We sell electronics and robotics kits from a catalogue to schools and hobbyists. We want a starter robot: a small wheeled floor robot that feels its way with whiskers and turns away from what it touches.

1. It works without a program, and a pupil can trace by eye why it turns.
2. It is a cheap product, and cost decides between equals. We expect 2,000 a year.
3. It runs on 6 V from AA cells, which the customer buys and changes without tools.
4. It drives at 0.15 to 0.3 m/s on a level floor.
5. It feels walls and boxes 80 mm high or more, across its full width and before its wheels reach them. A touch of 0.5 N is enough.
6. It stays on its wheels when it bumps and reverses, and on a 10° ramp.
7. It runs on bare floors and on mats up to 3 mm thick.
8. Ready to run, it fits within 220 mm wide, 160 mm long and 90 mm high. Without cells it weighs 250 g at most.
9. Our add-on parts are held by M3 screws at 10 mm pitch, in rows 20 mm apart. Leave at least eight such places free.
10. It takes a hand's short push: 50 N inward on a wheel, or 20 N down on a touch sensor.
11. It is used in dry, sometimes humid classrooms up to 40 °C. A wiring fault must not overheat it.
12. Schools can exchange drives and sensors with hand tools, without soldering.

We have an assembly bench, a laser cutter, 3D printers, a small lathe and a mill. Outside we can call on sheet metal, casting, moulding, machining, wire, fastener and circuit board suppliers.

# The design

**What the robot has to do**

Four AA cells give 6 V and weigh about 92 g. With an estimated 218 g for the rest, the robot weighs 310 g, or 3.04 N. Three cases size it: turning on the spot, a bump that lifts the nose, and a child's hand. Left and right below are as seen from the front.

**Turning without a program**

A small controller with two motor drivers would work, but a pupil can't see why it turns. A changeover switch can reverse a motor directly. From a single 3 V supply that takes two poles per whisker. I put two 2-cell holders in series instead and use their joint as a centre tap. Each motor sits between the tap and its switch's common, so one pole swaps +3 V for −3 V.

Going forward, each motor runs on its own holder. The price is that in a turn both draw on one holder.

**Whiskers that cross**

Each switch hinge stands 27 mm from the middle, and its wire reaches across to the far side. The foremost point of the wire lies about 45 mm out, so its sideways arm is 73 mm, and the lever's 12° swing gives 15 mm of travel there. A wire to the same point on its own side would have an 18 mm arm and 4 mm of travel.

The switch reverses the motor on its own side, far from the obstacle, so the nose swings away. One wire steps up and the other down by nearly 3 mm, so that they pass.

The whiskers span about 197 mm, against 133 mm over the tyres. At the tyres' outer edges the wire runs some 18 mm ahead of them, and still about 3 mm with the lever fully in.

The wire is 1.2 mm spring steel. A 1 N push at the front gives 59 N mm at the solder joint, and 59 / 0.17 mm³ is 350 MPa. Soft wire would take a set.

**Four driven wheels, two motors**

Two driven wheels and a 12 mm ball castor would be simpler. But to climb a 3 mm mat edge the castor needs a push of 1.7 times its load; a 44 mm wheel needs 0.6 times. So all four wheels are 44 mm and driven, and the robot steers by skidding.

Catalogue gearmotors drive one axle each. Four at about 30 g make 120 g, against some 75 g for two purpose-made gearboxes, which would put the robot near 263 g. I therefore use one long gearbox a side, with a size 130 motor lying lengthwise.

**Ratio and torque**

A worm on the motor turns a 25-tooth wheel. Its 10-tooth pinion drives a 36-tooth gear on each axle through two idlers. That is 25 × 3.6 = 90:1, so 9,000 rpm free becomes 100 rpm and 0.23 m/s.

- Turning at a friction of 0.8 needs at most 0.8 × 1.52 N × 31/59 × 22 mm = 14 mN m a side.
- A 10° ramp needs 3.04 N × sin 10° / 2 × 22 mm = 6 mN m a side.
- The motor gives 0.76 mN m × 90 × 0.37 = 25 mN m, with the efficiency estimated, and 54 mN m stalled.

If one wheel takes the whole stalled torque, its teeth carry 54 / 9 = 6 N, or about 13 MPa at the idler's root. Moist nylon, the weaker material, yields at about 40 MPa, and the rated torque gives only 6 MPa, so acetal and nylon gears 3 mm wide bear that. The 3 mm steel axles turn at only 16 mm/s, so greased plain bores in the housing serve as bearings.

**Keeping the nose down**

Laid lengthwise, the holders would take 58 of the deck's 91 mm. The switches would move 37 mm forward, and the robot would outgrow 160 mm. The holders therefore lie across the rear, overhanging the deck above the rear tyres. The deck's top is at 45.5 mm, which leaves 1.5 mm over the tyres.

This puts the cells behind the rear axles. The centre of mass is estimated at 9 mm ahead of those axles and 42 mm up, so the robot stands to atan(9/42) = 12°. Its righting moment is 3.04 N × 9 mm = 27 mN m, while the two drives react with 50 mN m. Starting forward out of reverse can lift the nose.

Each gearbox case therefore ends in a tail skid, 6 mm above the floor. It touches at about 11° of pitch, well before the 24° at which the body would pass over its axles.

**A deck that is also the hole grid**

The chassis is a channel of 0.8 mm galvanised steel, 100 × 91 mm with 16 mm flanges. A turret punch suits 2,000 a year: one 4 mm tool makes 62 of the 63 holes, and no dedicated die is needed. The same machine half-shears two pegs that keep the holders straight. The gearboxes plug into the flange holes.

**Moulded, cut and bought pieces**

With 4,000 gearboxes and 8,000 wheels a year, moulding pays.

- **Gearbox halves:** ABS with 1.2 mm walls and 1° of draft. The two mouldings shrink unequally, so only one pin a side sits in round holes at both ends; the others have a slot at one end.
- **Gears:** the worm, idlers and axle gears are acetal, and the cluster gear is nylon.
- **Wheels:** soft TPE tyres stretched over PP hubs. The hubs sit on a hexagon headed on the axle, so they carry torque and still pull off.
- **Switch brackets:** 3 mm acrylic, laser cut. One shape, turned over, serves both sides. Each stands on a 9 mm moulded ABS spacer.

Motors, switches, holders, rocker, connectors, fuses, pins and screws are bought.

**Wiring and faults**

Each holder reaches the tap through a resettable fuse that holds 0.9 A, or 0.75 A at 40 °C, and trips at 1.8 A. A turn at rated torque draws an estimated 2 × 0.36 = 0.72 A, so the margin in a hot room is thin. It is 4% on an estimate: the current has to be measured, and the fuse chosen by it. The two-pole rocker breaks both outer leads. Leads pass the deck in grommets and end in six keyed connectors underneath.

**Assembly and service**

Gearboxes are built first: pins, motor, gears and axles go into the cover, and the case closes it. Whiskers are soldered to their switches, which are screwed to the brackets. The deck then takes grommets, sockets, spacers, sensors, holders and rocker. Gearboxes, plugs and wheels follow.

The gearbox screws lie behind the wheels, so the wheels must be pulled off first. The rocker is glued and soldered to the loom, and is not a quick exchange.

**Check against the brief**

Points 1, 5, 6, 11 and 12 each ask for a change that the model below doesn't have yet. All hold up its release.

1. No program: met where one whisker touches first. Turning away from a wall that it meets squarely is missed: it backs off only while a whisker touches, so it may try the same spot again. One whisker must reach further forward than the other, so that it lets go last and turns the robot. How far is to be tested, and the two wires then differ. Nor can a pupil trace it all by eye: the loom's tap, −3 V and common leads are all black, and the left switch's red lead carries −3 V. Each needs its own colour.
2. Cost: not costed. Moulds and pieces have to be priced before release.
3. 6 V from AA cells in open holders: met. The leads arch over the cells and must be moved aside.
4. Speed: 0.23 m/s with the motors free, about 0.18 m/s under estimated floor drag. To be tested.
5. Touch: height and width are met by geometry, since the wires run about 54 to 67 mm above the floor. Anything lower than that is missed. With the skids 6 mm up (point 6), a lifted nose can carry the wires' front, 106 mm ahead of the rear axles, up by 106 × 6/33 = 19 mm, and the higher wire over an 80 mm box: missed. That wire must run lower, which is to be tested. Force and stopping distance are to be tested.
6. Ramp: standing on it is met by estimate, 12° against 10°. At the ramp's foot the skids lose 33 × sin 10° = 5.7 mm. Standing 3.5 mm up, they would touch at 6° and lift the rear wheels there, so they stand 6 mm above the floor. Whether the soft tyres sag by the 0.3 mm to spare is to be checked, and driving onto the ramp is to be tested. On a level floor the skids still touch well before 24°; on the ramp the mass is then 5 mm ahead of the wheels' contact and 43 mm up, so beyond atan(5/43) = 7° a lifted nose stays up on them: missed. The mass must move to 12 mm or more ahead of the axles, and this is to be tested. Staying upright in bumps is to be tested.
7. Mats: the skids' clearance is met when driving forward onto them. With the front wheels on a 3 mm edge, the skids sink 33 × 3/62 = 1.6 mm and keep 4.4 mm. But the rear wheels meet the edge 11 mm ahead of their axles, beyond the mass at 9 mm, so climbing it lifts the nose: to be tested once the mass has moved. Backing onto that edge, or driving forward off it, leaves only 3 mm under them, which a lifted nose uses up: to be tested.
8. Size: met, at about 197 × 144 × 75 mm. Mass: met by estimate, 218 g.
9. Add-ons: met. Ten holes in the three inner rows ahead of the middle stay free. Leads run under some of them and must be moved aside. The switch levers pass about 13 mm above four of them, so screws there go in from below and add-ons must stay low.
10. Pushes: to be tested. Under 20 N on the switch the bracket sees 13 MPa, against about 70 MPa for acrylic. Under 50 N the doubtful place is the press fit between axle and gear, whose hold in the widest bore has to be worked out.
11. Heat and faults: the fuses cover a short beyond the holders' plugs. A short between one holder's own two leads is not fused, so that case is missed. Each fuse must move to its holder's outer end, between the contact and the lead to the tap, where a short between the leads has to pass it. A tripped fuse runs hot, so its seat there, clear of the PP wall and of fingers that change cells, has to be worked out, and with it the leads' way past it. Gear play in humid air is to be tested; the pinion's contact ratio is estimated at 1.3, and 1.07 with all play taken up.
12. Exchange without soldering: met for drives and sensors. The holder and motor plugs on each side are alike, so they need marks.

The weakest piece is the switch's own 0.3 mm lever. Once it is on its stop, 1 N at the wire's front gives 71 N mm / 0.06 mm³, about 1,200 MPa. Hard bumps may bend it, so a stop for the wire or a thicker lever has to be designed before release.

design.py (build123d, millimetres) builds the pieces and their assembly, and ends with product, the parts list, where each made piece names the folder of its shop programs. Its other words: bodies: what moves as one, the first standing still; joins: how the copies of a body hold; joints: a tree, each at 0 in the pose drawn; couples: gears, screws, belts and cables; rolls: how it runs on the floor; cables: drawn only; order: each copy with the way it comes from, and how far; show: about six seconds of the product at work; along: threaded on before the wire is fixed; carries: the load of its use; yearly: how many are made in a year; spec: the ratings, loads, sizes and flows of such a product; drives: what moves each axis; tolerances: datums, sizes and fits that matter, by piece. Part 1 of 2:

FILE: design.py
"""Four-wheeled whisker bump robot: a punched steel deck on two toy gearboxes, steered by two microswitches.

Left and right are as seen from the front. The nose points to -y.
"""
import math

from build123d import *


LEFT, RIGHT = -1, 1
DRAFT, BORE_DRAFT, SHUT_OFF = 1, 0.6, 3
LEAD_IN = 0.3

# Chassis
DECK_W, DECK_L, DECK_Z = 100, 91, 45.5
SHEET, BEND_R, FLANGE = 0.8, 0.8, 16
HOLE_D, CENTRE_HOLE_D = 4, 8
ROW_PITCH, ROWS = 20, 5
HOLE_PITCH, HOLES = 10, 9
FLANGE_HOLE_DROP = 11
SHEAR_D, SHEAR_H = 2.8, 0.45  # a half-sheared peg in each holder's middle hole
PIP_D, SPIGOT_D, PIP_H = 3.8, 3.9, 0.7  # gearboxes and spacers plug into the chassis's holes

# Wheels
WHEEL_D = 44
WHEELBASE = 62
TYRE_X, TYRE_W, CARCASS_D, SHOULDER_R, TYRE_MOUTH_D = 56.5, 10, 34, 3.5, 21.5
FINS, FIN_W, FIN_ROOT, FIN_TIP = 36, 5, 2.2, 0.8
PADS, PAD_ARC, PAD_H, PAD_W = 8, 24, 0.6, 2
RIM_D, RIM_R, STRETCH = 30, 1.5, 0.8  # the rim under the tyre
BEAD_W, BEAD_H, SIDEWALL = 1.2, 0.8, 2
HUB_WALL, HUB_BOSS_D, HUB_RIBS, HUB_RIB = 1.4, 6, 6, 0.9
DISH_D, DISH_Z, DOME_D, DOME_Z = 17.5, 7.1, 11, 9.1
AXLE_D, AXLE_L, AXLE_IN_HUB, AXLE_POINT = 3, 30, 6.5, 0.4
AXLE_HEX, HEX_GRIP = 2.5, 0.1  # the wheel is driven by a hexagon, and pulls off it for service
PRESS = 0.04  # of worm and axle gear; the fine knurls under them pass no bearing, and the motor's is 0.05 over size
AXLE_KNURL_D = 3.1  # over its crests
GEAR_BORE_BAND, WORM_BORE_BAND = 0.055, 0.035  # either way
AXLE_Z = WHEEL_D / 2

# Gearbox. Its pieces lie with x along the box from its middle, y up from the axles and z inward from the flange.
BOX_Y = -8.5
BOX_L, BOX_T, SEAM, WALL = 84, 13, 6.5, 1.2
BOX_TOP, BOX_BOTTOM, NOSE_TOP, NOSE_BOTTOM = 21.8, -6, 15.5, 0.5
CHIN, BROW, CORNER_R, EDGE_R = 7, 4, 2, 0.5
STEP_X = 3  # where the top steps up over the motor
MOUNT_BOSS_D, MOUNT_BOSS_Z, MOUNT_PILOT_D = 5.6, 6.1, 2.2
MOUNT_Y = DECK_Z - FLANGE_HOLE_DROP - AXLE_Z
MOUNT_SCREWS = [(hole * HOLE_PITCH - BOX_Y, MOUNT_Y) for hole in (-3, 2)]
MOUNT_PIPS = [(hole * HOLE_PITCH - BOX_Y, MOUNT_Y) for hole in (-4, 1)]
BOSS_D, PILOT_D, CLEAR_D, PILOT_FLOOR = 4.6, 1.65, 2.4, 1  # closing screws
CLOSING_SCREWS = FRONT_BOSS, LOW_BOSS, REAR_BOSS = (-28, MOUNT_Y), (0, -4.7), (39, 11)
PEG_AT, BULGE_D = (-39, 11), 4.9  # the bottom wall bulges round the low boss
POST_D, PEG_D, PEG_L = 2.8, 1.55, 2.5
BEARING_D, BEARING_OUT, RUN = 5.2, 2.3, 0.2  # the axles run in greased plain bores, at 0.5 MPa and 0.016 m/s
SLOT_FROM, SLOT_TOP = 22, 2.5  # outward of and below these the axle gears stand out of the box, 0.5 clear of its walls
# The cells lie behind the rear axles, so each case ends in a skid, which meets the floor at 11 degrees of pitch, beyond a 10 degree ramp; the robot would fall at 24.
SKID_LIFT, SKID_HEEL, SKID_TOE, SKID_ROOT, SKID_KNEE, SKID_BACK = 6, 61, 67, 5, 46, 48

# Gear train, greased: worm 1:25, then 10:20:20:36 to each axle, 90:1 in all
MODULE, WORM_MODULE, PRESSURE_ANGLE, BACKLASH, WORM_PLAY = 0.5, 0.4, 20, 0.06, 0.05
PINION_BACKLASH = 0.03  # room for the nylon to swell
WORM_BACKLASH = 0.04  # off the thread: room for its lead angle in the straight teeth of a nylon wheel that swells
WHEEL_TEETH, PINION_TEETH, IDLER_TEETH, AXLE_TEETH, PINION_SHIFT = 25, 10, 20, 36, 0.3
GEAR_Z, GEAR_W, GEAR_LAND, END_FLOAT = 2.8, 3, 0.25, 0.15
AXLE_HUB_D, AXLE_HUB_L, IDLER_HUB_D = 5.6, 6.2, 4.2
PINION_L, CLUSTER_HUB_D, WORM_WHEEL_W = 4, 7.2, 2.5
PIN_D, PIN_Z, SHORT_PIN, LONG_PIN, PIN_BOSS_D, PIN_SLIP = 2, 1.2, 10, 20, 4.2, 0.05
# The cover holds the idler pins square, and the case is located on the front inner one. The other three, and the peg, end in slots along the box,
# which take up the two mouldings' unlike shrinkage and back them under load. The cluster pin has its round hole in the case,
# at the pinion, and its slot in the cover, where the flanks set the worm's mesh.
SLOT_SLIP, SLOT_TRAVEL, CLUSTER_TRAVEL = 0.15, 0.4, 0.2
PIN_RUN = 0.1  # the pinion's contact ratio is 1.3, and 1.07 with the play of bores, pins and slot taken up
IDLER_GATES_D, AXLE_GATES_D, GATE_RIM = 6, 7.2, 0.7  # the gate marks lie outside the bosses that the gears run on, with 1.4 of free room
WORM_PITCH_D, WORM_L, WORM_GAP = 5, 7.5, 2.2
WORM_LEAD = math.pi * WORM_MODULE
CLUSTER_Y, IDLER_Y = 5, 2.4
RATIO = WHEEL_TEETH * AXLE_TEETH / PINION_TEETH

# Motor, size 130, and its pocket in the cover
MOTOR_D, MOTOR_FLATS, MOTOR_L = 20.1, 15.1, 25
MOTOR_NOSE_D, MOTOR_NOSE_L, MOTOR_TAIL_D, MOTOR_TAIL_L = 6.15, 1.7, 10, 2
SHAFT_D, SHAFT_L, MOTOR_RPM = 2, 9.5, 9000
MOTOR_TAG_X, MOTOR_TAG_Y, MOTOR_TAG_T = 6.5, 3.5, 0.4
MOTOR_X = 6.5
MOTOR_Y = CLUSTER_Y + (WHEEL_TEETH * WORM_MODULE + WORM_PITCH_D) / 2 + WORM_PLAY
MOTOR_Z = SEAM + MOTOR_D / 2
CRADLE_W, CRADLE_R = 2 * (BOX_TOP - WALL - MOTOR_Y), 0.4  # its corners clear the can's square rear edges
HOOD_R, HOOD_TOP, HOOD_Z = 5.9, 16.4, 20.8
CAN_PLAY, SEAT_PLAY = 0.1, 0.05  # a side round the can; across the nose's seat, which sets the worm's mesh
SEAT_Y, SEAT_Z = 8.2, 14
TAIL_SLOT_W, TAIL_SLOT_L = 10.1, 2.2  # wide at the motor's axis
CUSHION_L, CUSHION_W, CUSHION_T, CUSHION_SQUEEZE = 10, 5, 3, 1  # foam on two ribs of the case holds the can in its cradle
CUSHION_AT, CUSHION_Z = (MOTOR_X + MOTOR_L / 2, MOTOR_Y), SEAM + CUSHION_SQUEEZE - CUSHION_T
CUSHION_RIB, CUSHION_RIB_PITCH = 0.9, 2.8

# Stock battery holder, 58 x 32 x 15, for two AA cells (IEC LR6, 14.5 x 50.5), which the user fits
CELL_D = 14.5
HOLDER_L, HOLDER_W, HOLDER_H, HOLDER_WALL, HOLDER_END = 58, 32, 15, 1, 1.6
HOLDER_SETBACK = 0.7  # behind the last deck hole, within the screw's play there, so that it clears spacer and bracket
HOLDER_X, HOLDER_Y, HOLDER_SCREW_X = 31.5, 4 * HOLE_PITCH + HOLDER_SETBACK, 2 * ROW_PITCH
CLIP_L, CLIP_GAP, CLIP_H, SIDE_H, SLIT_H, RIDGE_H, RIDGE_GAP = 16, 17, 14, 7.5, 9, 4.5, 26
CELL_Y, CELL_Z = (HOLDER_W - CELL_D) / 2 - HOLDER_WALL, HOLDER_WALL + CELL_D / 2
SPRING_D, SPRING_TIP_D, SPRING_L, SPRING_WIRE, SPRING_TURNS = 7, 4.5, 9, 0.6, 5
EYELET_D, EYELET_SHANK, EYELET_HEAD = 4.6, 2.4, 0.5

# Switch brackets
SPACER_H, SPACER_W, SPACER_FRONT, SPACER_R = 9, 10, 9, 2
SPACER_WALL = 1.6  # cored from below
BRACKET_T, STEM_W, STEM_END, STEM_R, PAD_R = 3, 10.5, 4.6, 4.5, 2
BRACKET_X, BRACKET_Y = ROW_PITCH, HOLE_PITCH
PAD_FROM, PAD_TO, PAD_BACK, PAD_FRONT = -10, 12, -7.5, 5
M25_CLEAR = 2.9
M25_FIT, M23_FIT = 2.6, 2.4  # with the spigots, these hold each whisker's heading within 3 degrees

# Subminiature microswitch (holes 9.5 apart): x along it away from the hinge, y toward the plunger
SWITCH_L, SWITCH_W, SWITCH_T = 20, 10, 6.4
SWITCH_X, SWITCH_Y, SWITCH_ANGLE = 18.8, -9.3, 45
SWITCH_HOLES, SWITCH_HOLE_Y = 9.5, -2.1
TAG_X, TAG_L, TAG_W, TAG_T = {"C": -8.1, "NO": 0.8, "NC": 8.1}, 3.8, 3, 0.5
HINGE, HINGE_D, KNUCKLE_D = (-8.4, 3.8), 1, 1.8
EAR_D, EAR_T = 2.8, 0.3
MARK_AT, MARK_D, MARK_DEPTH = (0, 2), 3, 0.15
LEVER_ROOT, LEVER_ANGLE, LEVER_L, LEVER_W, LEVER_T, LEVER_SWING = (-9, 5.6), 18, 33, 4, 0.3, 12
PLUNGER_X, PLUNGER_D, PLUNGER_H, PLUNGER_FOOT = -2.5, 2.4, 3, 3.6
SWITCH_Z = DECK_Z + SPACER_H + BRACKET_T + SWITCH_T / 2

# Whisker: each row is a straight feed, a turn about the wire, and a bend with its radius
WIRE_D, WIRE_LAP = 1.2, 5
WHISKER_BENDS = [(WIRE_LAP + 0.5, 0, 20, 6), (4.6, 180, 18, 6), (14.6, 92, 19, 6), (15, -10, 62, 52), (10, 0, 45, 34)]
WHISKER_TIP = 17
SLEEVE_L, SLEEVE_WALL, SLEEVE_KNEE = 32, 0.3, 13
SLEEVE_ROOT, SLEEVE_MOUTH = (3.3, 4.8), (5.2, 4)  # wide, high
KNEE_STEP, MOUTH_STEP = 2.4, 2.8  # each sleeve keeps to its side of the levers' middle plane, so that the two never rub

# Rocker switch, two poles, for a 13 x 9 panel cut-out
ROCKER_X = 42
BEZEL_W, BEZEL_H, BEZEL_T = 15, 10.5, 1.5
ROCKER_W, ROCKER_H, ROCKER_L = 13, 8.8, 9
WING_OUT, WING_H, WING_FROM, WING_TO = 0.8, 4, 1.2, 7.5
PADDLE_W, PADDLE_H, PADDLE_OUT, PADDLE_SWING = 10.4, 6.4, 2, 24
ROCKER_TAG_X, ROCKER_TAG_Y, ROCKER_TAG_L = 4.5, 2, 2.5  # one pole a row

# Wire: the holders' own leads, and the hook-up wire
LEAD_D, LEAD_L, HOOK_UP_D = 1.2, 150, 1
GROMMET_WALL, GROMMET_RIM, GROMMET_BARB, GROMMET_LIP = 0.5, 1, 0.4, 0.7
GROMMET_HOLES = ROCKER_HOLE, FRONT_HOLE, REAR_HOLE = [(row * ROW_PITCH, k * HOLE_PITCH) for row, k in ((2, -3), (0, 3), (0, 4))]
CENTRE_HOLE = (0, 0)

# Keyed wire-to-wire connectors under the deck, their mouths to the rear; each fuse stands on its legs in two of them
POLE_PITCH, PLUG_H, PLUG_L, PLUG_IN, KEY_W, KEY_H = 1.5, 3.2, 7.5, 4.5, 1, 0.5
SOCKET_L, SOCKET_WALL, CRIMP_L, PLUG_GRIP = 11, 0.9, 3, 0.04
FUSE_D, FUSE_T, FUSE_PITCH, FUSE_WIRE, FUSE_LEG = 7.4, 3.1, 5.1, 0.5, 9.5
HOLDER_SOCKET, SWITCH_SOCKET = (7.2, 34), (10.5, -13)
MOTOR_SOCKET = (HOLDER_SOCKET[0] + FUSE_PITCH + POLE_PITCH, HOLDER_SOCKET[1])
SOCKET_Z = DECK_Z - SHEET - SOCKET_WALL - PLUG_H / 2

# Standard screws: thread, head diameter, head height; nuts: thread, across flats, height of the hexagon
M25_PAN, M23_PAN, ST29_PAN, ST22_PAN = (2.5, 5, 2.1), (2.3, 4, 1.5), (2.9, 5.5, 2.4), (2.2, 4.2, 1.8)
M25_NUT, M23_NUT = (2.5, 5, 2.6), (2.3, 4.5, 1.8)
NUT_FLANGE_D, NUT_FLANGE_T, LOCK_NUT_H = 7, 0.6, 3.5  # the flange spans a deck hole wherever the screw stands in it
CLOSING_L, MOUNT_L, BRACKET_SCREW_L, HOLDER_SCREW_L, SWITCH_SCREW_L = 12, 6.5, 18, 6, 12

ON_BASE = (Align.CENTER, Align.CENTER, Align.MIN)


def centres(teeth_a, teeth_b, shift=0.0):
    return MODULE * ((teeth_a + teeth_b) / 2 + shift)


AXLE_X = WHEELBASE / 2
INNER_IDLER_X = math.sqrt(centres(PINION_TEETH, IDLER_TEETH, PINION_SHIFT) ** 2 - (CLUSTER_Y - IDLER_Y) ** 2)
OUTER_IDLER_X = AXLE_X - math.sqrt(centres(AXLE_TEETH, IDLER_TEETH) ** 2 - IDLER_Y ** 2)
CLUSTER_AT = (0, CLUSTER_Y)
IDLERS_AT = [(x, IDLER_Y) for x in (-OUTER_IDLER_X, -INNER_IDLER_X, INNER_IDLER_X, OUTER_IDLER_X)]
LOCATING_PIN = IDLERS_AT[1]
AXLES_AT = [(-AXLE_X, 0), (AXLE_X, 0)]
BOX_X = DECK_W / 2 - SHEET
AXLE_OUT = TYRE_X + AXLE_IN_HUB - BOX_X


def make_chassis():
    """Channel of galvanised sheet; z = 0 is the top of the deck."""
    with BuildPart() as chassis:
        with BuildSketch(Plane.XZ) as section:
            Rectangle(DECK_W, FLANGE, align=(Align.CENTER, Align.MAX))
            fillet(section.vertices().group_by(Axis.Y)[-1], BEND_R + SHEET)
            with Locations((0, -SHEET)):
                RectangleRounded(DECK_W - 2 * SHEET, 2 * FLANGE, BEND_R, align=(Align.CENTER, Align.MAX), mode=Mode.SUBTRACT)
        extrude(amount=DECK_L / 2, both=True)
        with BuildSketch():
            with GridLocations(ROW_PITCH, HOLE_PITCH, ROWS, HOLES):
                Circle(HOLE_D / 2)
            Circle(CENTRE_HOLE_D / 2)
        extrude(amount=-SHEET, mode=Mode.SUBTRACT)
        with BuildSketch(Plane.YZ):
            with Locations((0, -FLANGE_HOLE_DROP)), GridLocations(HOLE_PITCH, 0, HOLES, 1):
                Circle(HOLE_D / 2)
        extrude(amount=DECK_W, both=True, mode=Mode.SUBTRACT)
        for z, mode in ((0, Mode.ADD), (-SHEET, Mode.SUBTRACT)):
            with Locations((0, HOLDER_Y, z)), GridLocations(2 * HOLDER_X, 0, 2, 1):
                Cylinder(SHEAR_D / 2, SHEAR_H, align=ON_BASE, mode=mode)
    return chassis.part


def box_outline(inset=0.0, skid=False):
    """The left gearbox's side outline at the seam: high over the motor, low ahead of it so that leads pass under the deck."""
    end, foot, low = BOX_L / 2, BOX_L / 2 - CHIN, HOOD_TOP + WALL
    sole = SKID_LIFT - AXLE_Z
    tail = [(end, SKID_ROOT), (SKID_KNEE, SKID_ROOT), (SKID_HEEL, sole), (SKID_TOE, sole), (SKID_BACK, NOSE_TOP)] if skid else []
    with BuildSketch() as outline:
        Polygon((-foot, BOX_BOTTOM), (foot, BOX_BOTTOM), (end, NOSE_BOTTOM), *tail, (end, NOSE_TOP), (foot, BOX_TOP), (STEP_X, BOX_TOP),
                (STEP_X - (BOX_TOP - low), low), (BROW - end, low), (-end, NOSE_TOP), (-end, NOSE_BOTTOM), align=None)
        fillet(outline.vertices(), CORNER_R)
        if inset:
            offset(amount=-inset)
    return outline.sketch


def box_shell(z_face, inset=0.0, skid=False):
    """One half's drafted body from the seam to that face, or with inset its room."""
    outline = box_outline(inset, skid)
    with BuildPart() as shell:
        extrude(Plane.XY.offset(SEAM) * outline, amount=z_face - SEAM, taper=DRAFT)
        fillet(shell.edges().group_by(Axis.Z)[0 if z_face < SEAM else -1], EDGE_R)
    return shell.part


def post(at, diameter, z_free, z_root):
    """A drafted round boss, with that diameter at its free end."""
    root = diameter / 2 + abs(z_root - z_free) * math.tan(math.radians(DRAFT))
    way = math.copysign(1, z_root - z_free)
    return Solid.make_cone(diameter / 2, root, abs(z_root - z_free), Plane((*at, z_free), z_dir=(0, 0, way)))


def pip(at, diameter):
    """A locating peg on the underside of z = 0, a little shorter than the sheet is thick, with a lead-in."""
    r = diameter / 2
    section = Face(Wire.make_polygon([(x, 0, z) for x, z in ((0, 0), (r, 0), (r, LEAD_IN - PIP_H), (r - LEAD_IN / 2, -PIP_H), (0, -PIP_H))]))
    return Pos(at) * Solid.revolve(section, 360, Axis.Z)


def bore(at, diameter, z_mouth, z_end, lead_in=LEAD_IN, draft=0.0):
    """A cored hole with a lead-in of that length at its mouth. Draft widens it toward the mouth."""
    depth = abs(z_end - z_mouth)
    r = diameter / 2 + (depth - lead_in) * math.tan(math.radians(draft))
    mouth = [(r + min(lead_in, LEAD_IN), 0), (r, lead_in)] if lead_in else [(r, 0)]
    section = Face(Wire.make_polygon([(x, 0, z) for x, z in ((0, 0), *mouth, (diameter / 2, depth), (0, depth))]))
    return Plane((*at, z_mouth), z_dir=(0, 0, math.copysign(1, z_end - z_mouth))) * Solid.revolve(section, 360, Axis.Z)


def slotted_bore(at, width, travel, z_mouth, z_end, draft=0.0):
    """A cored hole with a lead-in, drawn out along the box by travel. Draft widens it toward the mouth."""
    depth, way = abs(z_end - z_mouth), math.copysign(1, z_end - z_mouth)
    mouth = width + 2 * depth * math.tan(math.radians(draft))
    with BuildPart() as slot:
        for ease, length, taper in ((0, depth, draft), (LEAD_IN, LEAD_IN, 45)):
            with BuildSketch(Plane.XY.offset(z_mouth)), Locations(at):
                SlotCenterToCenter(travel, mouth + 2 * ease)
            extrude(amount=way * length, taper=taper)
    return slot.part


def gear_slots():
    """The openings through which the axle gears stand out of the case."""
    length = BOX_L / 2 + WALL / 2 - SLOT_FROM
    with BuildPart() as slots:
        with BuildSketch(Plane.XY.offset(SEAM)):
            with Locations((0, SLOT_TOP)), GridLocations(2 * SLOT_FROM + length, 0, 2, 1):
                Rectangle(length, -2 * BOX_BOTTOM, align=(Align.CENTER, Align.MAX))
        extrude(amount=GEAR_Z - END_FLOAT - SEAM, taper=SHUT_OFF)
    return slots.part


def make_left_case():
    """Outer half of the left gearbox, which plugs into the flange and carries the tail skid."""
    outside, inside, slots = box_shell(0, skid=True), box_shell(WALL, WALL, skid=True), gear_slots()
    thrust_z, root_z = GEAR_Z - END_FLOAT, WALL / 2
    with BuildPart() as case:
        add([outside, post(LOW_BOSS, BULGE_D, 0, SEAM)])
        add([inside, slots], mode=Mode.SUBTRACT)
        add([post(at, BOSS_D, SEAM, root_z) for at in (*CLOSING_SCREWS, PEG_AT)])
        add([post(at, MOUNT_BOSS_D, MOUNT_BOSS_Z, root_z) for at in MOUNT_SCREWS])
        add([pip(at, PIP_D) for at in MOUNT_PIPS])
        with BuildSketch(Plane.XY.offset(CUSHION_Z)):
            with Locations(CUSHION_AT), GridLocations(0, CUSHION_RIB_PITCH, 1, 2):
                Rectangle(CUSHION_L, CUSHION_RIB)
        extrude(amount=root_z - CUSHION_Z, taper=-BORE_DRAFT)
        add([post(at, PIN_BOSS_D, thrust_z, root_z) for at in (CLUSTER_AT, *IDLERS_AT)])
        add([post(at, BEARING_D, thrust_z, root_z) for at in AXLES_AT])
        add([bore(at, PILOT_D, SEAM, 0, draft=BORE_DRAFT) for at in CLOSING_SCREWS], mode=Mode.SUBTRACT)
        add(slotted_bore(PEG_AT, PILOT_D, SLOT_TRAVEL, SEAM, PILOT_FLOOR, BORE_DRAFT), mode=Mode.SUBTRACT)
        add([bore(at, MOUNT_PILOT_D, 0, MOUNT_BOSS_Z, draft=BORE_DRAFT) for at in MOUNT_SCREWS], mode=Mode.SUBTRACT)
        add([bore(at, PIN_D + PIN_SLIP, thrust_z, PILOT_FLOOR) for at in (CLUSTER_AT, LOCATING_PIN)], mode=Mode.SUBTRACT)
        add([slotted_bore(at, PIN_D + SLOT_SLIP, SLOT_TRAVEL, thrust_z, PILOT_FLOOR) for at in IDLERS_AT if at != LOCATING_PIN], mode=Mode.SUBTRACT)
        add([bore(at, AXLE_D + RUN, thrust_z, 0) for at in AXLES_AT], mode=Mode.SUBTRACT)
    return case.part


def make_right_case():
    left = make_left_case()
    with BuildPart() as case:
        mirror(left, about=Plane.YZ)
    return case.part


def motor_cradle(grow=0.0):
    """The motor's round-bottomed room, or with grow its outside. The rear end of the bottom stays square, for the motor's end cap bears there."""
    ease = CAN_PLAY + MOTOR_D * math.tan(math.radians(DRAFT))
    with BuildPart() as cradle:
        with BuildSketch(Plane.XY.offset(SEAM)):
            with Locations((MOTOR_X + MOTOR_L / 2, MOTOR_Y)):
                Rectangle(MOTOR_L + 2 * (ease + grow), CRADLE_W + 2 * grow)
        extrude(amount=MOTOR_D + 2 * WALL, taper=DRAFT)
        with BuildSketch(Plane.YZ):
            with Locations((MOTOR_Y, MOTOR_Z - CAN_PLAY)):
                Circle(MOTOR_D / 2 + CAN_PLAY + grow)
                Rectangle(MOTOR_D, MOTOR_D, align=(Align.CENTER, Align.MAX))
        extrude(amount=BOX_L, mode=Mode.INTERSECT)
        rear = cradle.edges().filter_by(GeomType.ELLIPSE).sort_by(Axis.X)[-1:]
        fillet(cradle.edges() - cradle.edges().group_by(Axis.Z)[0] - rear, CRADLE_R + grow)
    return cradle.part


def worm_hood(grow=0.0):
    """The room of the worm and its wheel, which runs into the cradle, or with grow its outside."""
    r, top, floor, back = HOOD_R + grow, HOOD_TOP + grow, MOTOR_Y - CRADLE_W / 2 - grow, MOTOR_X + MOTOR_L / 2
    with BuildPart() as hood:
        with BuildSketch(Plane.XY.offset(SEAM)) as outline:
            Polygon((-r, CLUSTER_Y), (0, floor), (back, floor), (back, top), (-r, top), align=None)
            with Locations(CLUSTER_AT):
                Circle(r)
            for corner, radius in (((-r, top), 1 + grow), ((r, floor), EDGE_R + WALL - grow)):
                fillet(outline.vertices().sort_by_distance(corner)[0], radius)
        extrude(amount=HOOD_Z - SEAM + grow, taper=DRAFT)
        fillet(hood.edges().group_by(Axis.Z)[-1], EDGE_R + grow)
    return hood.part


def motor_pocket():
    """The outside of cradle and hood, blended into each other."""
    cradle, hood = motor_cradle(WALL), worm_hood(WALL)
    with BuildPart() as pocket:
        add([cradle, hood])
        fillet(new_edges(cradle, hood, combined=pocket.part).filter_by_position(Axis.Z, BOX_T, HOOD_Z + WALL), EDGE_R)
    return pocket.part


def root_blend(pocket, face):
    """The radius between the pocket and the cover's face; it runs out where the two share the top wall."""
    with BuildPart() as blend:
        with Locations((0, 0, SEAM)):
            Box(BOX_L, BOX_L, BOX_T - SEAM, align=ON_BASE)
        add(pocket)
        fillet(blend.edges(Select.NEW).filter_by_position(Axis.Z, BOX_T - EDGE_R, BOX_T + EDGE_R), EDGE_R)
        extrude(face, amount=2 * EDGE_R, taper=30, mode=Mode.INTERSECT)
    return blend.part


def nose_seat():
    """The fork that takes the motor's front bearing."""
    half = (MOTOR_NOSE_D + SEAT_PLAY) / 2
    mouth = half + (MOTOR_Z - SEAT_Z) * math.tan(math.radians(DRAFT))
    with BuildPart() as seat:
        with BuildSketch(Plane.XY.offset(SEAT_Z)):
            with Locations((MOTOR_X - LEAD_IN, SEAT_Y)):
                Rectangle(WALL, HOOD_TOP + WALL / 4 - SEAT_Y, align=(Align.MAX, Align.MIN))
        extrude(amount=HOOD_Z + WALL / 2 - SEAT_Z, taper=-BORE_DRAFT)
        with BuildSketch(Plane.YZ):
            with BuildLine():
                flank = [(half, MOTOR_Z + CAN_PLAY), (mouth, SEAT_Z + LEAD_IN), (mouth + LEAD_IN, SEAT_Z)]
                Polyline(*[(MOTOR_Y + y, z) for y, z in flank], *[(MOTOR_Y - y, z) for y, z in flank[::-1]])
                ThreePointArc((MOTOR_Y - half, MOTOR_Z + CAN_PLAY), (MOTOR_Y, MOTOR_Z + CAN_PLAY + half), (MOTOR_Y + half, MOTOR_Z + CAN_PLAY))
            make_face()
        extrude(amount=MOTOR_X, both=True, mode=Mode.SUBTRACT)
    return seat.part


def tail_slot():
    """The guide of the motor's rear bearing and the way for its tags, which stays as a window; it leans all round, since the core shuts on the cavity there."""
    width = TAIL_SLOT_W + 2 * (MOTOR_Z - SEAM) * math.tan(math.radians(SHUT_OFF))
    with BuildPart() as slot:
        with BuildSketch(Plane.XY.offset(SEAM)):
            with Locations((MOTOR_X + MOTOR_L, MOTOR_Y)):
                Rectangle(2 * (TAIL_SLOT_L + LEAD_IN * 2), width)
        extrude(amount=MOTOR_D - 1.5, taper=SHUT_OFF)
        fillet(slot.edges() - slot.edges().group_by(Axis.Z)[0], EDGE_R)
    return slot.part


def make_left_cover():
    """Inner half of the left gearbox, with the motor's pocket toward the rear."""
    outside, inside = box_shell(BOX_T), box_shell(BOX_T - WALL, WALL)
    pocket, rooms, seat = motor_pocket(), [motor_cradle(), worm_hood(), tail_slot()], nose_seat()
    blend = root_blend(pocket, outside.faces().sort_by(Axis.Z)[-1])
    root_z = BOX_T - WALL / 2
    axle_thrust = GEAR_Z + AXLE_HUB_L + END_FLOAT
    cluster_thrust = MOTOR_Z + WORM_WHEEL_W / 2 + GEAR_LAND + END_FLOAT
    with BuildPart() as cover:
        add([outside, pocket, blend, post(LOW_BOSS, BULGE_D, BOX_T, SEAM)])
        add(inside, mode=Mode.SUBTRACT)
        add([post(at, BOSS_D, SEAM, root_z) for at in CLOSING_SCREWS])
        add([post(at, PIN_BOSS_D, SEAM, root_z) for at in IDLERS_AT])
        with BuildSketch(Plane.XY.offset(SEAM)):
            with Locations(PEG_AT):
                Circle(POST_D / 2)
                Rectangle(BOX_L / 2 - WALL * 0.75 + PEG_AT[0], POST_D, align=(Align.MAX, Align.CENTER))
        extrude(amount=root_z - SEAM, taper=-DRAFT)
        add(post(PEG_AT, PEG_D, SEAM - PEG_L, SEAM))
        add([post(at, BEARING_D, z, root_z) for at in AXLES_AT for z in (axle_thrust, BOX_T + BEARING_OUT)])
        add(rooms, mode=Mode.SUBTRACT)
        add([seat, post(CLUSTER_AT, PIN_BOSS_D, cluster_thrust, HOOD_Z + WALL / 2)])
        add([bore(at, CLEAR_D, SEAM, BOX_T, 0, BORE_DRAFT) for at in CLOSING_SCREWS], mode=Mode.SUBTRACT)
        add([bore(at, PIN_D, SEAM, PIN_Z + SHORT_PIN) for at in IDLERS_AT], mode=Mode.SUBTRACT)
        add(slotted_bore(CLUSTER_AT, PIN_D, CLUSTER_TRAVEL, cluster_thrust, PIN_Z + LONG_PIN, BORE_DRAFT), mode=Mode.SUBTRACT)
        add([bore(at, AXLE_D + RUN, axle_thrust, BOX_T + BEARING_OUT) for at in AXLES_AT], mode=Mode.SUBTRACT)
    return cover.part


def make_right_cover():
    left = make_left_cover()
    with BuildPart() as cover:
        mirror(left, about=Plane.YZ)
    return cover.part


def gear_outline(teeth, module=MODULE, shift=0.0, ease=0.0):
    """Involute spur teeth, with one tooth on +x; ease sets the whole outline in, for draft. A shifted pinion leaves most of the backlash to its wheel."""
    pitch, alpha = module * teeth / 2, math.radians(PRESSURE_ANGLE)
    base, root, tip = pitch * math.cos(alpha), pitch + (shift - 1.25) * module, pitch + (shift + 1) * module
    thickness = module * (math.pi / 2 + 2 * shift * math.tan(alpha)) - (PINION_BACKLASH if shift else BACKLASH)

    def involute(r):
        angle = math.acos(min(base / r, 1))
        return math.tan(angle) - angle

    def flank(r, tooth, side):
        half = thickness / (2 * pitch) + involute(pitch) - involute(r)
        angle = 2 * math.pi * tooth / teeth + side * (half - ease / r)
        return (r - ease) * math.cos(angle), (r - ease) * math.sin(angle)

    start = max(base, root)
    with BuildSketch() as outline:
        with BuildLine():
            for k in range(teeth):
                for side in (-1, 1):
                    ThreePointArc(*[flank(r, k, side) for r in (start, pitch, tip)])
                    if root < base:
                        Line(flank(root, k, side), flank(base, k, side))
                Line(flank(tip, k, -1), flank(tip, k, 1))
                Line(flank(root, k, 1), flank(root, k + 1, -1))
        make_face()
    return outline.sketch


def drafted_teeth(teeth, module, shift, z, width):
    """The outlines at both faces of a gear that leaves its mould toward +z."""
    ease = width / 2 * math.tan(math.radians(BORE_DRAFT))
    return [Pos(0, 0, z) * gear_outline(teeth, module, shift, ease), Pos(0, 0, z + width) * gear_outline(teeth, module, shift, -ease)]


def make_idler():
    """Runs free on its pin"""
    teeth, length = gear_outline(IDLER_TEETH), GEAR_W + 2 * GEAR_LAND
    with BuildPart() as idler:
        extrude(Plane.XY.offset(GEAR_LAND) * teeth, amount=GEAR_W)
        Cylinder(IDLER_GATES_D / 2 + GATE_RIM, GEAR_LAND, align=ON_BASE)
        Cylinder(IDLER_HUB_D / 2, length, align=ON_BASE)
        add(bore((0, 0), PIN_D + PIN_RUN, length, 0), mode=Mode.SUBTRACT)
    return idler.part


def make_cluster_gear():
    """Worm wheel and pinion in one; the pinion's teeth are straight, so that its backlash holds across the face"""
    wheel_z = MOTOR_Z - WORM_WHEEL_W / 2 - GEAR_Z
    pinion = gear_outline(PINION_TEETH, shift=PINION_SHIFT)
    wheel = drafted_teeth(WHEEL_TEETH, WORM_MODULE, 0, wheel_z, WORM_WHEEL_W)
    length = wheel_z + WORM_WHEEL_W + GEAR_LAND
    with BuildPart() as cluster:
        extrude(pinion, amount=PINION_L)
        add(post((0, 0), CLUSTER_HUB_D, PINION_L, wheel_z))
        loft(wheel, ruled=True)
        with Locations((0, 0, wheel_z)):
            Cylinder(CLUSTER_HUB_D / 2, WORM_WHEEL_W + GEAR_LAND, align=ON_BASE)
        add([bore((0, 0), PIN_D + PIN_RUN, z, length / 2) for z in (0, length)], mode=Mode.SUBTRACT)
    return cluster.part


def make_axle_gear():
    """Pressed on the axle's knurl; its hub sets the axle's end float."""
    teeth = gear_outline(AXLE_TEETH)
    recess = (GEAR_W - HUB_WALL) / 2
    with BuildPart() as gear:
        extrude(Plane.XY.offset(GEAR_LAND) * teeth, amount=GEAR_W)
        with Locations((0, 0, GEAR_LAND + recess / 2), (0, 0, GEAR_LAND + GEAR_W - recess / 2)):
            Cylinder(MODULE * (AXLE_TEETH / 2 - 1.25) - HUB_WALL, recess, mode=Mode.SUBTRACT)
        add([post((0, 0), d, z, GEAR_LAND + GEAR_W / 2) for d, z in ((AXLE_GATES_D + 2 * GATE_RIM, 0), (AXLE_HUB_D, AXLE_HUB_L))])
        add(bore((0, 0), AXLE_D - PRESS, 0, AXLE_HUB_L), mode=Mode.SUBTRACT)
    return gear.part


def make_worm():
    """Single start, right hand, pressed on the motor's knurled shaft"""
    r, slope = WORM_PITCH_D / 2, math.tan(math.radians(PRESSURE_ANGLE))
    half_gap = WORM_LEAD / 4 + WORM_BACKLASH / 2
    first = MOTOR_X - WORM_GAP - 5 * WORM_LEAD
    with BuildPart() as groove:
        with BuildSketch(Plane.XZ):
            low, high = -1.25 * WORM_MODULE, 1.25 * WORM_MODULE
            Polygon(*[(r + h, side * (half_gap + h * slope)) for h, side in ((low, -1), (high, -1), (high, 1), (low, 1))], align=None)
        with BuildLine():
            Helix(WORM_LEAD, WORM_LEAD, r)
        sweep(is_frenet=True)
    with BuildPart() as worm:
        Cylinder(r + WORM_MODULE, WORM_L, align=ON_BASE, rotation=(0, 0, 90))
        for turn in range(9):
            with Locations((0, 0, first + turn * WORM_LEAD)):
                add(groove.part, mode=Mode.SUBTRACT)
        add(bore((0, 0), SHAFT_D - PRESS, 0, WORM_L), mode=Mode.SUBTRACT)
    return worm.part


def make_pin(diameter, length):
    with BuildPart() as pin:
        Cylinder(diameter / 2, length, align=ON_BASE)
        chamfer(pin.edges().filter_by(GeomType.CIRCLE), diameter / 10)
    return pin.part


def make_axle():
    """A hexagon for the wheel hub at z = 0, which passes freely through the bearing; knurled under the gear.

    The other end stands out of the cover, so that an anvil and not the gearbox takes the force that presses the wheel on.
    """
    with BuildPart() as axle:
        Cylinder(AXLE_D / 2, AXLE_L, align=ON_BASE)
        chamfer(axle.edges().filter_by(GeomType.CIRCLE), AXLE_POINT)
        with BuildSketch():
            Circle(AXLE_D)
            RegularPolygon(AXLE_HEX / 2, 6, major_radius=False, mode=Mode.SUBTRACT)
        extrude(amount=AXLE_IN_HUB, mode=Mode.SUBTRACT)
    return axle.part


def make_motor():
    """Can, end cap and tags of the bought motor; z = 0 is the front face. Plus on the tag at +y turns the shaft anticlockwise, seen from its end."""
    with BuildPart() as motor:
        with BuildSketch():
            Circle(MOTOR_D / 2)
            Rectangle(MOTOR_D, MOTOR_FLATS, mode=Mode.INTERSECT)
        extrude(amount=-MOTOR_L)
        chamfer(motor.edges().group_by(Axis.Z)[-1], 0.5)
        Cylinder(MOTOR_NOSE_D / 2, MOTOR_NOSE_L, align=ON_BASE)
        with BuildSketch(Plane.XY.offset(-MOTOR_L)):
            Circle(MOTOR_TAIL_D / 2)
            with Locations((MOTOR_TAG_X, 0)), GridLocations(0, 2 * MOTOR_TAG_Y, 1, 2):
                Rectangle(2, MOTOR_TAG_T)
        extrude(amount=-MOTOR_TAIL_L)
        with Locations((0, 0, 1 - MOTOR_L)):
            Cylinder(SHAFT_D / 2 + 0.02, MOTOR_L + MOTOR_NOSE_L, align=ON_BASE, mode=Mode.SUBTRACT)
    return motor.part


def make_motor_shaft():
    with BuildPart() as shaft:
        with Locations((0, 0, 1.1 - MOTOR_L)):
            Cylinder(SHAFT_D / 2, MOTOR_L - 1.1 + SHAFT_L, align=ON_BASE)
        chamfer(shaft.edges().sort_by(Axis.Z)[-1], 0.2)
    return shaft.part


def make_cushion():
    """Self-adhesive foam, at its free height."""
    with BuildPart() as cushion:
        Box(CUSHION_L, CUSHION_W, CUSHION_T, align=ON_BASE)
    return cushion.part


def make_tyre():
    """Soft hollow tyre with a ring of fins; z = 0 is its inner face."""
    r, seat, mouth = CARCASS_D / 2, (RIM_D - STRETCH) / 2, (TYRE_MOUTH_D - STRETCH) / 2
    with BuildPart() as tyre:
        with BuildSketch(Plane.XZ) as section:
            Polygon((seat - BEAD_H, 0), (r, 0), (r, TYRE_W), (mouth, TYRE_W), (mouth, TYRE_W - SIDEWALL), (seat, TYRE_W - SIDEWALL),
                    (seat, BEAD_W), (seat - BEAD_H, BEAD_W), align=None)
            for corner, radius in (((r, TYRE_W), SHOULDER_R), ((mouth, TYRE_W), 1), ((seat, TYRE_W - SIDEWALL), RIM_R)):
                fillet(section.vertices().sort_by_distance(corner)[0], radius)
        revolve(axis=Axis.Z)
        with BuildSketch():
            with PolarLocations(0, FINS):
                Polygon((r - 0.3, -FIN_ROOT / 2), (WHEEL_D / 2, -FIN_TIP / 2), (WHEEL_D / 2, FIN_TIP / 2), (r - 0.3, FIN_ROOT / 2), align=None)
        extrude(amount=FIN_W)
        with BuildSketch():
            Circle(r + PAD_H)
            Circle(r - 1, mode=Mode.SUBTRACT)
            with PolarLocations(0, PADS, start_angle=180 / FINS):
                Polygon((0, 0), *[(WHEEL_D, way * WHEEL_D * math.tan(math.radians(180 / PADS - PAD_ARC / 2))) for way in (-1, 1)], align=None, mode=Mode.SUBTRACT)
        extrude(amount=FIN_W + PAD_W)
    return tyre.part


def make_hub():
    """Dished wheel centre with a dome, ribbed inside; in the tyre's frame."""
    rim, lip, face_z = RIM_D / 2, TYRE_MOUTH_D / 2, TYRE_W - SIDEWALL
    back_z, boss = DISH_Z - HUB_WALL, HUB_BOSS_D / 2
    lean = (face_z - BEAD_W) * math.tan(math.radians(DRAFT))
    with BuildPart() as hub:
        with BuildSketch(Plane.XZ) as section:
            with BuildLine():
                Polyline((0, back_z + 1), (boss + lean, back_z + 1), (boss + lean + 1, back_z), (DISH_D / 2 + 1, back_z), (lip, face_z - HUB_WALL),
                         (rim - HUB_WALL - lean, face_z - HUB_WALL), (rim - HUB_WALL, BEAD_W), (rim, BEAD_W), (rim - lean * 0.7, face_z), (lip, face_z),
                         (lip - 0.05, DOME_Z), (lip - 1.2, DOME_Z), (DISH_D / 2, DISH_Z), (DOME_D / 2, DISH_Z))
                TangentArc((0, DOME_Z), (DOME_D / 2, DISH_Z), tangent=(1, 0))
                Line((0, DOME_Z), (0, back_z + 1))
            make_face()
            fillet(section.vertices().sort_by_distance((rim, face_z))[0], RIM_R)
        revolve(axis=Axis.Z)
        add(post((0, 0), HUB_BOSS_D, 0, DISH_Z))
        with BuildSketch(Plane.XY.offset(DISH_Z / 2)):
            with PolarLocations((rim - HUB_WALL / 2 + boss - 1) / 2, HUB_RIBS):
                Rectangle(rim - HUB_WALL / 2 - boss + 0.6, HUB_RIB)
        extrude(amount=DISH_Z / 2 - 0.2, taper=-DRAFT)
        for ease, depth, taper in ((0, AXLE_IN_HUB, 0), (LEAD_IN, LEAD_IN, 45)):
            with BuildSketch():
                RegularPolygon((AXLE_HEX - HEX_GRIP) / 2 + ease, 6, major_radius=False, rotation=90)
            extrude(amount=depth, taper=taper, mode=Mode.SUBTRACT)
    return hub.part


def pad_frame():
    """The switch's place on the bracket, whose origin is its front screw."""
    return Location((SWITCH_X - BRACKET_X, SWITCH_Y - BRACKET_Y), 180 + SWITCH_ANGLE)


def make_bracket():
    """Hockey-stick plate that carries a microswitch. Turned over, it serves the other side."""
    with BuildPart() as bracket:
        with BuildSketch():
            with Locations((0, HOLE_PITCH + STEM_END)):
                RectangleRounded(STEM_W, HOLE_PITCH + STEM_END + BRACKET_Y - SWITCH_Y, STEM_R, align=(Align.CENTER, Align.MAX))
            with Locations(pad_frame() * Pos((PAD_FROM + PAD_TO) / 2, (PAD_BACK + PAD_FRONT) / 2)):
                RectangleRounded(PAD_TO - PAD_FROM, PAD_FRONT - PAD_BACK, PAD_R)
            with Locations((0, 0), (0, HOLE_PITCH)):
                Circle(M25_FIT / 2, mode=Mode.SUBTRACT)
            with Locations(pad_frame() * Pos(0, SWITCH_HOLE_Y)), GridLocations(SWITCH_HOLES, 0, 2, 1):
                Circle(M23_FIT / 2, mode=Mode.SUBTRACT)
        extrude(amount=BRACKET_T)
    return bracket.part


def make_spacer():
    """Block that lifts a bracket off the deck; two hollow spigots clock it in the deck's holes."""
    bar, end = M25_FIT / 2 + SPACER_WALL, HOLE_PITCH + STEM_END - SPACER_W / 2
    with BuildPart() as spacer:
        with BuildSketch() as outline:
            with Locations((0, -SPACER_FRONT)):
                Rectangle(SPACER_W, SPACER_FRONT + end, align=(Align.CENTER, Align.MIN))
            fillet(outline.vertices().group_by(Axis.Y)[0], SPACER_R)
            with Locations((0, end)):
                Circle(SPACER_W / 2)
        extrude(amount=SPACER_H, taper=DRAFT)
        with BuildSketch():
            for start, stop in ((SPACER_WALL - SPACER_FRONT, -bar), (bar, HOLE_PITCH - bar)):
                with Locations((0, (start + stop) / 2)):
                    RectangleRounded(SPACER_W - 2 * SPACER_WALL, stop - start, SPACER_WALL / 2)
        extrude(amount=SPACER_H - SPACER_WALL, taper=DRAFT, mode=Mode.SUBTRACT)
        add([pip((0, y), SPIGOT_D) for y in (0, HOLE_PITCH)])
        add([bore((0, y), M25_FIT, -PIP_H, SPACER_H, 0, BORE_DRAFT) for y in (0, HOLE_PITCH)], mode=Mode.SUBTRACT)
    return spacer.part


LEVER_FRAME = Location(LEVER_ROOT, LEVER_ANGLE)
WHISKER_FRAME = LEVER_FRAME * Pos(LEVER_L - WIRE_LAP, -(LEVER_T + WIRE_D) / 2)
PLUNGER_TRAVEL = (PLUNGER_X + PLUNGER_D / 2 - HINGE[0]) * math.sin(math.radians(LEVER_SWING))


def make_microswitch():
    with BuildPart() as case:
        with BuildSketch():
            RectangleRounded(SWITCH_L, SWITCH_W, 0.6)
            with Locations((PLUNGER_X + 0.5, SWITCH_W / 2)):
                Trapezoid(6.5, 1.2, 65)
            with Locations((0, SWITCH_HOLE_Y)), GridLocations(SWITCH_HOLES, 0, 2, 1):
                Circle(M23_FIT / 2, mode=Mode.SUBTRACT)
            with Locations(HINGE):
                Circle(HINGE_D / 2 + 0.03, mode=Mode.SUBTRACT)
        extrude(amount=SWITCH_T / 2, both=True)
        with Locations((HINGE[0] - 0.2, HINGE[1] + 0.3)):
            Box(3.4, 3, LEVER_W + 0.1, mode=Mode.SUBTRACT)
            with Locations((0, 0, SWITCH_T / 2), (0, 0, -SWITCH_T / 2)):
                Box(4, 4, 2 * EAR_T + 0.2, mode=Mode.SUBTRACT)
        with Locations((*MARK_AT, SWITCH_T / 2), (*MARK_AT, -SWITCH_T / 2)):
            Cylinder(MARK_D / 2, 2 * MARK_DEPTH, mode=Mode.SUBTRACT)
        with Locations((PLUNGER_X, PLUNGER_FOOT - PLUNGER_TRAVEL)):
            Box(PLUNGER_D + 1, SWITCH_W, PLUNGER_H + 0.2, align=(Align.CENTER, Align.MIN, Align.CENTER), mode=Mode.SUBTRACT)
    return case.part


def make_switch_tag():
    """Solder tag; it stands out along -y."""
    with BuildPart() as tag:
        with BuildSketch(Plane.YZ) as outline:
            Rectangle(TAG_L, TAG_W, align=(Align.MAX, Align.CENTER))
            fillet(outline.vertices().group_by(Axis.X)[0], TAG_W / 4)
            with Locations((-TAG_L * 0.6, 0)):
                Circle(TAG_W / 4, mode=Mode.SUBTRACT)
        extrude(amount=TAG_T / 2, both=True)
    return tag.part


def make_lever():
    """Spring strip, hinged by an ear on each face of the case."""
    with BuildPart() as lever:
        with BuildSketch():
            with Locations(LEVER_FRAME):
                Rectangle(LEVER_L, LEVER_T, align=(Align.MIN, Align.CENTER))
            with Locations(HINGE):
                Circle(KNUCKLE_D / 2)
            Polygon((HINGE[0] - KNUCKLE_D / 2 + 0.1, HINGE[1]), HINGE, (LEVER_ROOT[0] + 0.6, LEVER_ROOT[1] + 0.2), LEVER_ROOT, align=None)
        extrude(amount=LEVER_W / 2, both=True)
        with Locations(HINGE):
            Cylinder(HINGE_D / 2, SWITCH_T - 2 * EAR_T)
        ear_z = SWITCH_T / 2 - EAR_T / 2 - 0.05
        with BuildSketch(Plane.XY.offset(ear_z), Plane.XY.offset(-ear_z)):
            with Locations(HINGE):
                Circle(EAR_D / 2)
                Circle(HINGE_D / 4, mode=Mode.SUBTRACT)
            with Locations(LEVER_FRAME * Pos(0, LEVER_T / 2)):
                Rectangle(EAR_D / 2, EAR_D / 2, align=(Align.MIN, Align.MAX))
        extrude(amount=EAR_T / 2, both=True)
        with Locations(LEVER_FRAME):
            Box(EAR_D / 2, LEVER_T, 2 * ear_z, align=(Align.MIN, Align.CENTER, Align.CENTER))
    return lever.part


def make_plunger():
    slope = math.radians(LEVER_ANGLE)
    crown = LEVER_ROOT[1] + (PLUNGER_X - LEVER_ROOT[0]) * math.tan(slope) - (LEVER_T + PLUNGER_D) / 2 / math.cos(slope)
    with BuildPart() as plunger:
        with BuildSketch():
            with Locations((PLUNGER_X, crown)):
                Circle(PLUNGER_D / 2)
                Rectangle(PLUNGER_D, crown - PLUNGER_FOOT, align=(Align.CENTER, Align.MAX))
        extrude(amount=PLUNGER_H / 2, both=True)
    return plunger.part


WHISKER_HEADING, WHISKER_TOWARD = (1, 0, 0), (0, 0, -1)


def make_whisker():
    """Tinned spring wire. It steps down to pass the other whisker; turned over, it steps up."""
    at, heading, toward = Vector(), Vector(WHISKER_HEADING), Vector(WHISKER_TOWARD)
    with BuildPart() as whisker:
        with BuildLine():
            for feed, turn, angle, radius in WHISKER_BENDS:
                at = Line(at, at + heading * feed) @ 1
                toward = toward.rotate(Axis((0, 0, 0), heading), turn)
                about = Axis((0, 0, 0), heading.cross(toward))
                centre = at + toward * radius
                at = ThreePointArc(*[centre - toward.rotate(about, a) * radius for a in (0, angle / 2, angle)]) @ 1
                heading, toward = heading.rotate(about, angle), toward.rotate(about, angle)
            Line(at, at + heading * WHISKER_TIP)
        with BuildSketch(Plane.YZ):
            Circle(WIRE_D / 2)
        sweep()
    return whisker.part


def make_sleeve():
    """Heat-shrink tube, shrunk tight on the solder joint and left open toward its mouth; in the whisker's frame."""
    lever_y = (LEVER_T + WIRE_D) / 2
    stations = [(0, 0, SLEEVE_ROOT), (WIRE_LAP, 0, SLEEVE_ROOT), (SLEEVE_KNEE, KNEE_STEP, SLEEVE_MOUTH), (SLEEVE_L, MOUTH_STEP, SLEEVE_MOUTH)]
    with BuildPart() as sleeve:
        for wall, mode, rows in ((0, Mode.ADD, stations), (SLEEVE_WALL, Mode.SUBTRACT, stations[1:])):
            for x, step, (wide, high) in rows:
                with BuildSketch(Plane.YZ.offset(x)):
                    with Locations((lever_y * 0.7, -step)):
                        RectangleRounded(wide - 2 * wall, high - 2 * wall, min(wide, high) * 0.48 - wall)
            loft(ruled=True, mode=mode)
        with BuildSketch(Plane.YZ):
            Circle(WIRE_D / 2)
            with Locations((lever_y - 0.01, 0)):
                Rectangle(LEVER_T + 0.02, LEVER_W)
        extrude(amount=WIRE_LAP, mode=Mode.SUBTRACT)
    return sleeve.part

def make_holder():
    """Open tray with two channels, four curved clips and two end walls."""
    inner_l = HOLDER_L - 2 * HOLDER_END
    with BuildPart() as holder:
        with BuildSketch(Plane.YZ):
            with Locations((0, CELL_Z)):
                SlotOverall(HOLDER_W, HOLDER_W - 2 * CELL_Y)
            Rectangle(HOLDER_W, CELL_Z, align=(Align.CENTER, Align.MIN))
            Rectangle(HOLDER_W, CLIP_H, align=(Align.CENTER, Align.MIN), mode=Mode.INTERSECT)
            with Locations((-CELL_Y, CELL_Z), (CELL_Y, CELL_Z)):
                Circle(CELL_D / 2, mode=Mode.SUBTRACT)
            with Locations((0, RIDGE_H)):
                Rectangle(2 * CELL_Y + CELL_D * 0.7, HOLDER_H, align=(Align.CENTER, Align.MIN), mode=Mode.SUBTRACT)
        extrude(amount=inner_l / 2, both=True)
        with Locations((0, 0, HOLDER_WALL)):
            Box(RIDGE_GAP, 2 * CELL_Y, HOLDER_H, align=ON_BASE, mode=Mode.SUBTRACT)
        with Locations((0, 0, SIDE_H)):
            Box(CLIP_GAP, HOLDER_W + 1, HOLDER_H, align=ON_BASE, mode=Mode.SUBTRACT)
        slit = inner_l / 2 - CLIP_GAP / 2 - CLIP_L
        with Locations((0, 0, SLIT_H)), GridLocations(inner_l - slit, 0, 2, 1):
            Box(slit, HOLDER_W + 1, HOLDER_H, align=ON_BASE, mode=Mode.SUBTRACT)
        for way in (-1, 1):
            with BuildSketch(Plane.YZ.offset(way * inner_l / 2)) as end:
                Rectangle(HOLDER_W, HOLDER_H, align=(Align.CENTER, Align.MIN))
                fillet(end.vertices().group_by(Axis.Y)[-1], 4)
                with Locations((-CELL_Y, CELL_Z), (CELL_Y, CELL_Z)):
                    Circle(EYELET_SHANK / 2, mode=Mode.SUBTRACT)
            extrude(amount=way * HOLDER_END)
        with BuildSketch():
            with GridLocations(HOLDER_SCREW_X - HOLDER_X, 0, 3, 1):
                Circle(M25_CLEAR / 2)
        extrude(amount=HOLDER_WALL, mode=Mode.SUBTRACT)
    return holder.part


def make_holder_contact():
    """Eyelet through an end wall; z = 0 is the wall's inner face."""
    with BuildPart() as eyelet:
        with Locations((0, 0, EYELET_HEAD / 2), (0, 0, -HOLDER_END - EYELET_HEAD / 2)):
            Cylinder(EYELET_D / 2, EYELET_HEAD)
        with Locations((0, 0, -HOLDER_END / 2)):
            Cylinder(EYELET_SHANK / 2, HOLDER_END)
        Hole(EYELET_SHANK / 4)
    return eyelet.part


def make_holder_link():
    """Strip between the two eyelets at the end without leads; it puts the cells in series."""
    with BuildPart() as link:
        with BuildSketch():
            Rectangle(EYELET_SHANK, 2 * CELL_Y)
            with GridLocations(0, 2 * CELL_Y, 1, 2):
                Circle(EYELET_D / 2 + EYELET_HEAD)
                Circle(EYELET_D / 2, mode=Mode.SUBTRACT)
        extrude(amount=-EYELET_HEAD * 0.6)
    return link.part


def make_holder_spring():
    """Conical minus contact, crimped to its eyelet, at its free length; a cell presses it in by about 5 mm."""
    cone = math.degrees(math.atan((SPRING_TIP_D - SPRING_D) / 2 / SPRING_L))
    with BuildPart() as spring:
        with BuildLine():
            coil = Helix(SPRING_L / SPRING_TURNS, SPRING_L, SPRING_D / 2, center=(0, 0, SPRING_WIRE * 0.6), cone_angle=cone)
        with BuildSketch(Plane(coil @ 0, z_dir=coil % 0)):
            Circle(SPRING_WIRE / 2)
        sweep(is_frenet=True)
        with BuildSketch():
            Circle(EYELET_D / 2 + SPRING_WIRE)
            Rectangle(SPRING_D / 2 + SPRING_WIRE * 0.6, SPRING_WIRE, align=(Align.MIN, Align.CENTER))
            Circle(EYELET_D / 2, mode=Mode.SUBTRACT)
        extrude(amount=SPRING_WIRE * 1.3)
    return spring.part


def make_rocker_case():
    """Bezel, body and two snap wings; z = 0 is the back of the bezel, and the tags point to -z."""
    with BuildPart() as case:
        Box(BEZEL_W, BEZEL_H, BEZEL_T, align=ON_BASE)
        chamfer(case.edges().group_by(Axis.Z)[-1], BEZEL_T / 2)
        with Locations((0, 0, -ROCKER_L)):
            Box(ROCKER_W, ROCKER_H, ROCKER_L, align=ON_BASE)
        with BuildSketch(Plane.XZ):
            Polygon(*[(way * x, z) for way in (1, -1) for x, z in [(ROCKER_W / 2, -WING_TO), (ROCKER_W / 2 + WING_OUT, -WING_FROM)][::way]], align=None)
        extrude(amount=WING_H / 2, both=True)
        with Locations((0, 0, -ROCKER_L / 2)):
            Box(PADDLE_W + 0.8, PADDLE_H + 0.2, ROCKER_L, align=ON_BASE, mode=Mode.SUBTRACT)
        Cylinder(HINGE_D / 2 + 0.03, ROCKER_H - 1, rotation=(90, 0, 0), mode=Mode.SUBTRACT)
    return case.part


def make_rocker_tag():
    with BuildPart() as tag:
        Box(TAG_T, TAG_W * 0.7, ROCKER_TAG_L, align=(Align.CENTER, Align.CENTER, Align.MAX))
    return tag.part


def make_rocker_paddle():
    with BuildPart() as paddle:
        with BuildSketch(Plane.XZ):
            Circle(PADDLE_W / 2)
            with Locations((0, -1)):
                Rectangle(PADDLE_W, PADDLE_W, align=(Align.CENTER, Align.MIN), mode=Mode.INTERSECT)
            with Locations((0, PADDLE_OUT + PADDLE_W)):
                Circle(PADDLE_W, mode=Mode.SUBTRACT)
        extrude(amount=PADDLE_H / 2, both=True)
        Cylinder(HINGE_D / 2, ROCKER_H - 1.1, rotation=(90, 0, 0))
    return paddle.part


def make_screw(size, length, tapping=False):
    """Pan head with a cross recess; z = 0 is the face that bears."""
    d, head_d, head_h = size
    with BuildPart() as screw:
        Cylinder(head_d / 2, head_h, align=ON_BASE)
        fillet(screw.edges().sort_by(Axis.Z)[-1], head_h * 0.55)
        with BuildSketch(Plane.XZ):
            tip, taper = (0.1 * d, 0.8 * d) if tapping else (0.38 * d, 0.12 * d)
            Polygon((0, 0), (0, -length), (tip, -length), (d / 2, taper - length), (d / 2, 0), align=None)
        revolve(axis=Axis.Z)
        with BuildSketch(Plane.XY.offset(head_h)):
            Rectangle(head_d * 0.55, d * 0.25)
            Rectangle(d * 0.25, head_d * 0.55)
        extrude(amount=-head_h * 0.6, mode=Mode.SUBTRACT)
    return screw.part


def make_nut(size):
    d, flats, hexagon = size
    with BuildPart() as nut:
        with BuildSketch():
            RegularPolygon(flats / 2, 6, major_radius=False)
        extrude(amount=hexagon)
        Hole(d / 2)
    return nut.part


def make_lock_nut():
    """Flanged, with a nylon insert; z = 0 is the face that bears."""
    d, flats, hexagon = M25_NUT
    with BuildPart() as nut:
        with BuildSketch():
            RegularPolygon(flats / 2, 6, major_radius=False)
        extrude(amount=hexagon)
        Cylinder(NUT_FLANGE_D / 2, NUT_FLANGE_T, align=ON_BASE)
        Cylinder(flats * 0.47, LOCK_NUT_H, align=ON_BASE)
        fillet(nut.edges().sort_by(Axis.Z)[-1], d / 8)
        Hole(d / 2)
    return nut.part


def make_fuse():
    """Resettable fuse, a dipped disc on two legs; the origin is the end of one leg, and the legs point to +z."""
    with BuildPart() as fuse:
        with Locations((FUSE_PITCH / 2, 0, -FUSE_LEG)):
            Cylinder(FUSE_D / 2, FUSE_T, rotation=(90, 0, 0))
        fillet(fuse.edges().filter_by(GeomType.CIRCLE), FUSE_T / 4)
        with Locations((0, 0, -FUSE_LEG), (FUSE_PITCH, 0, -FUSE_LEG)):
            Cylinder(FUSE_WIRE / 2, FUSE_LEG, align=ON_BASE)
    return fuse.part


def make_grommet(hole_d):
    """Pushed into a deck hole from below; z = 0 is the top of the deck."""
    with BuildPart() as grommet:
        with BuildSketch(Plane.XZ):
            neck, under = hole_d / 2, -SHEET - GROMMET_LIP
            inner, rim = neck - GROMMET_WALL, neck + GROMMET_RIM
            Polygon((inner, under), (rim, under), (rim, -SHEET), (neck, -SHEET), (neck, 0), (neck + GROMMET_BARB, 0),
                    (neck - LEAD_IN / 3, GROMMET_LIP), (inner, GROMMET_LIP), align=None)
        revolve(axis=Axis.Z)
    return grommet.part


def plug_section(poles, grip=0.0):
    """A plug's outline, with its key toward -y."""
    with BuildSketch() as section:
        RectangleRounded((poles + 1) * POLE_PITCH + grip, PLUG_H + grip, LEAD_IN)
        with Locations((0, -PLUG_H / 2)):
            Rectangle(KEY_W, 2 * KEY_H)
    return section.sketch


def make_socket(poles):
    """z = 0 is its mouth; the loom's leads are crimped in from the back."""
    mouth = plug_section(poles)
    with BuildPart() as socket:
        with BuildSketch():
            RectangleRounded((poles + 1) * POLE_PITCH + 2 * SOCKET_WALL, PLUG_H + 2 * SOCKET_WALL, LEAD_IN)
        extrude(amount=-SOCKET_L)
        extrude(mouth, amount=-PLUG_IN, mode=Mode.SUBTRACT)
        with Locations((0, 0, -SOCKET_L)), GridLocations(POLE_PITCH, 0, poles, 1):
            Cylinder(FUSE_WIRE / 2, CRIMP_L, align=ON_BASE, mode=Mode.SUBTRACT)
    return socket.part


def make_plug(poles):
    """Friction-locked; in its socket's frame."""
    section = plug_section(poles, PLUG_GRIP)
    with BuildPart() as plug:
        extrude(Plane.XY.offset(-PLUG_IN) * section, amount=PLUG_L)
        chamfer(plug.edges().group_by(Axis.Z)[0], LEAD_IN * 0.8)
        with Locations((0, 0, PLUG_L - PLUG_IN - CRIMP_L)), GridLocations(POLE_PITCH, 0, poles, 1):
            Cylinder(LEAD_D / 2, CRIMP_L, align=ON_BASE, mode=Mode.SUBTRACT)
    return plug.part


# Places
SIDES = (LEFT, RIGHT)
FLIP = Rot(180, 0, 0)


def box_frame(side):
    return Plane((side * BOX_X, BOX_Y, AXLE_Z), x_dir=(0, -side, 0), z_dir=(-side, 0, 0)).location
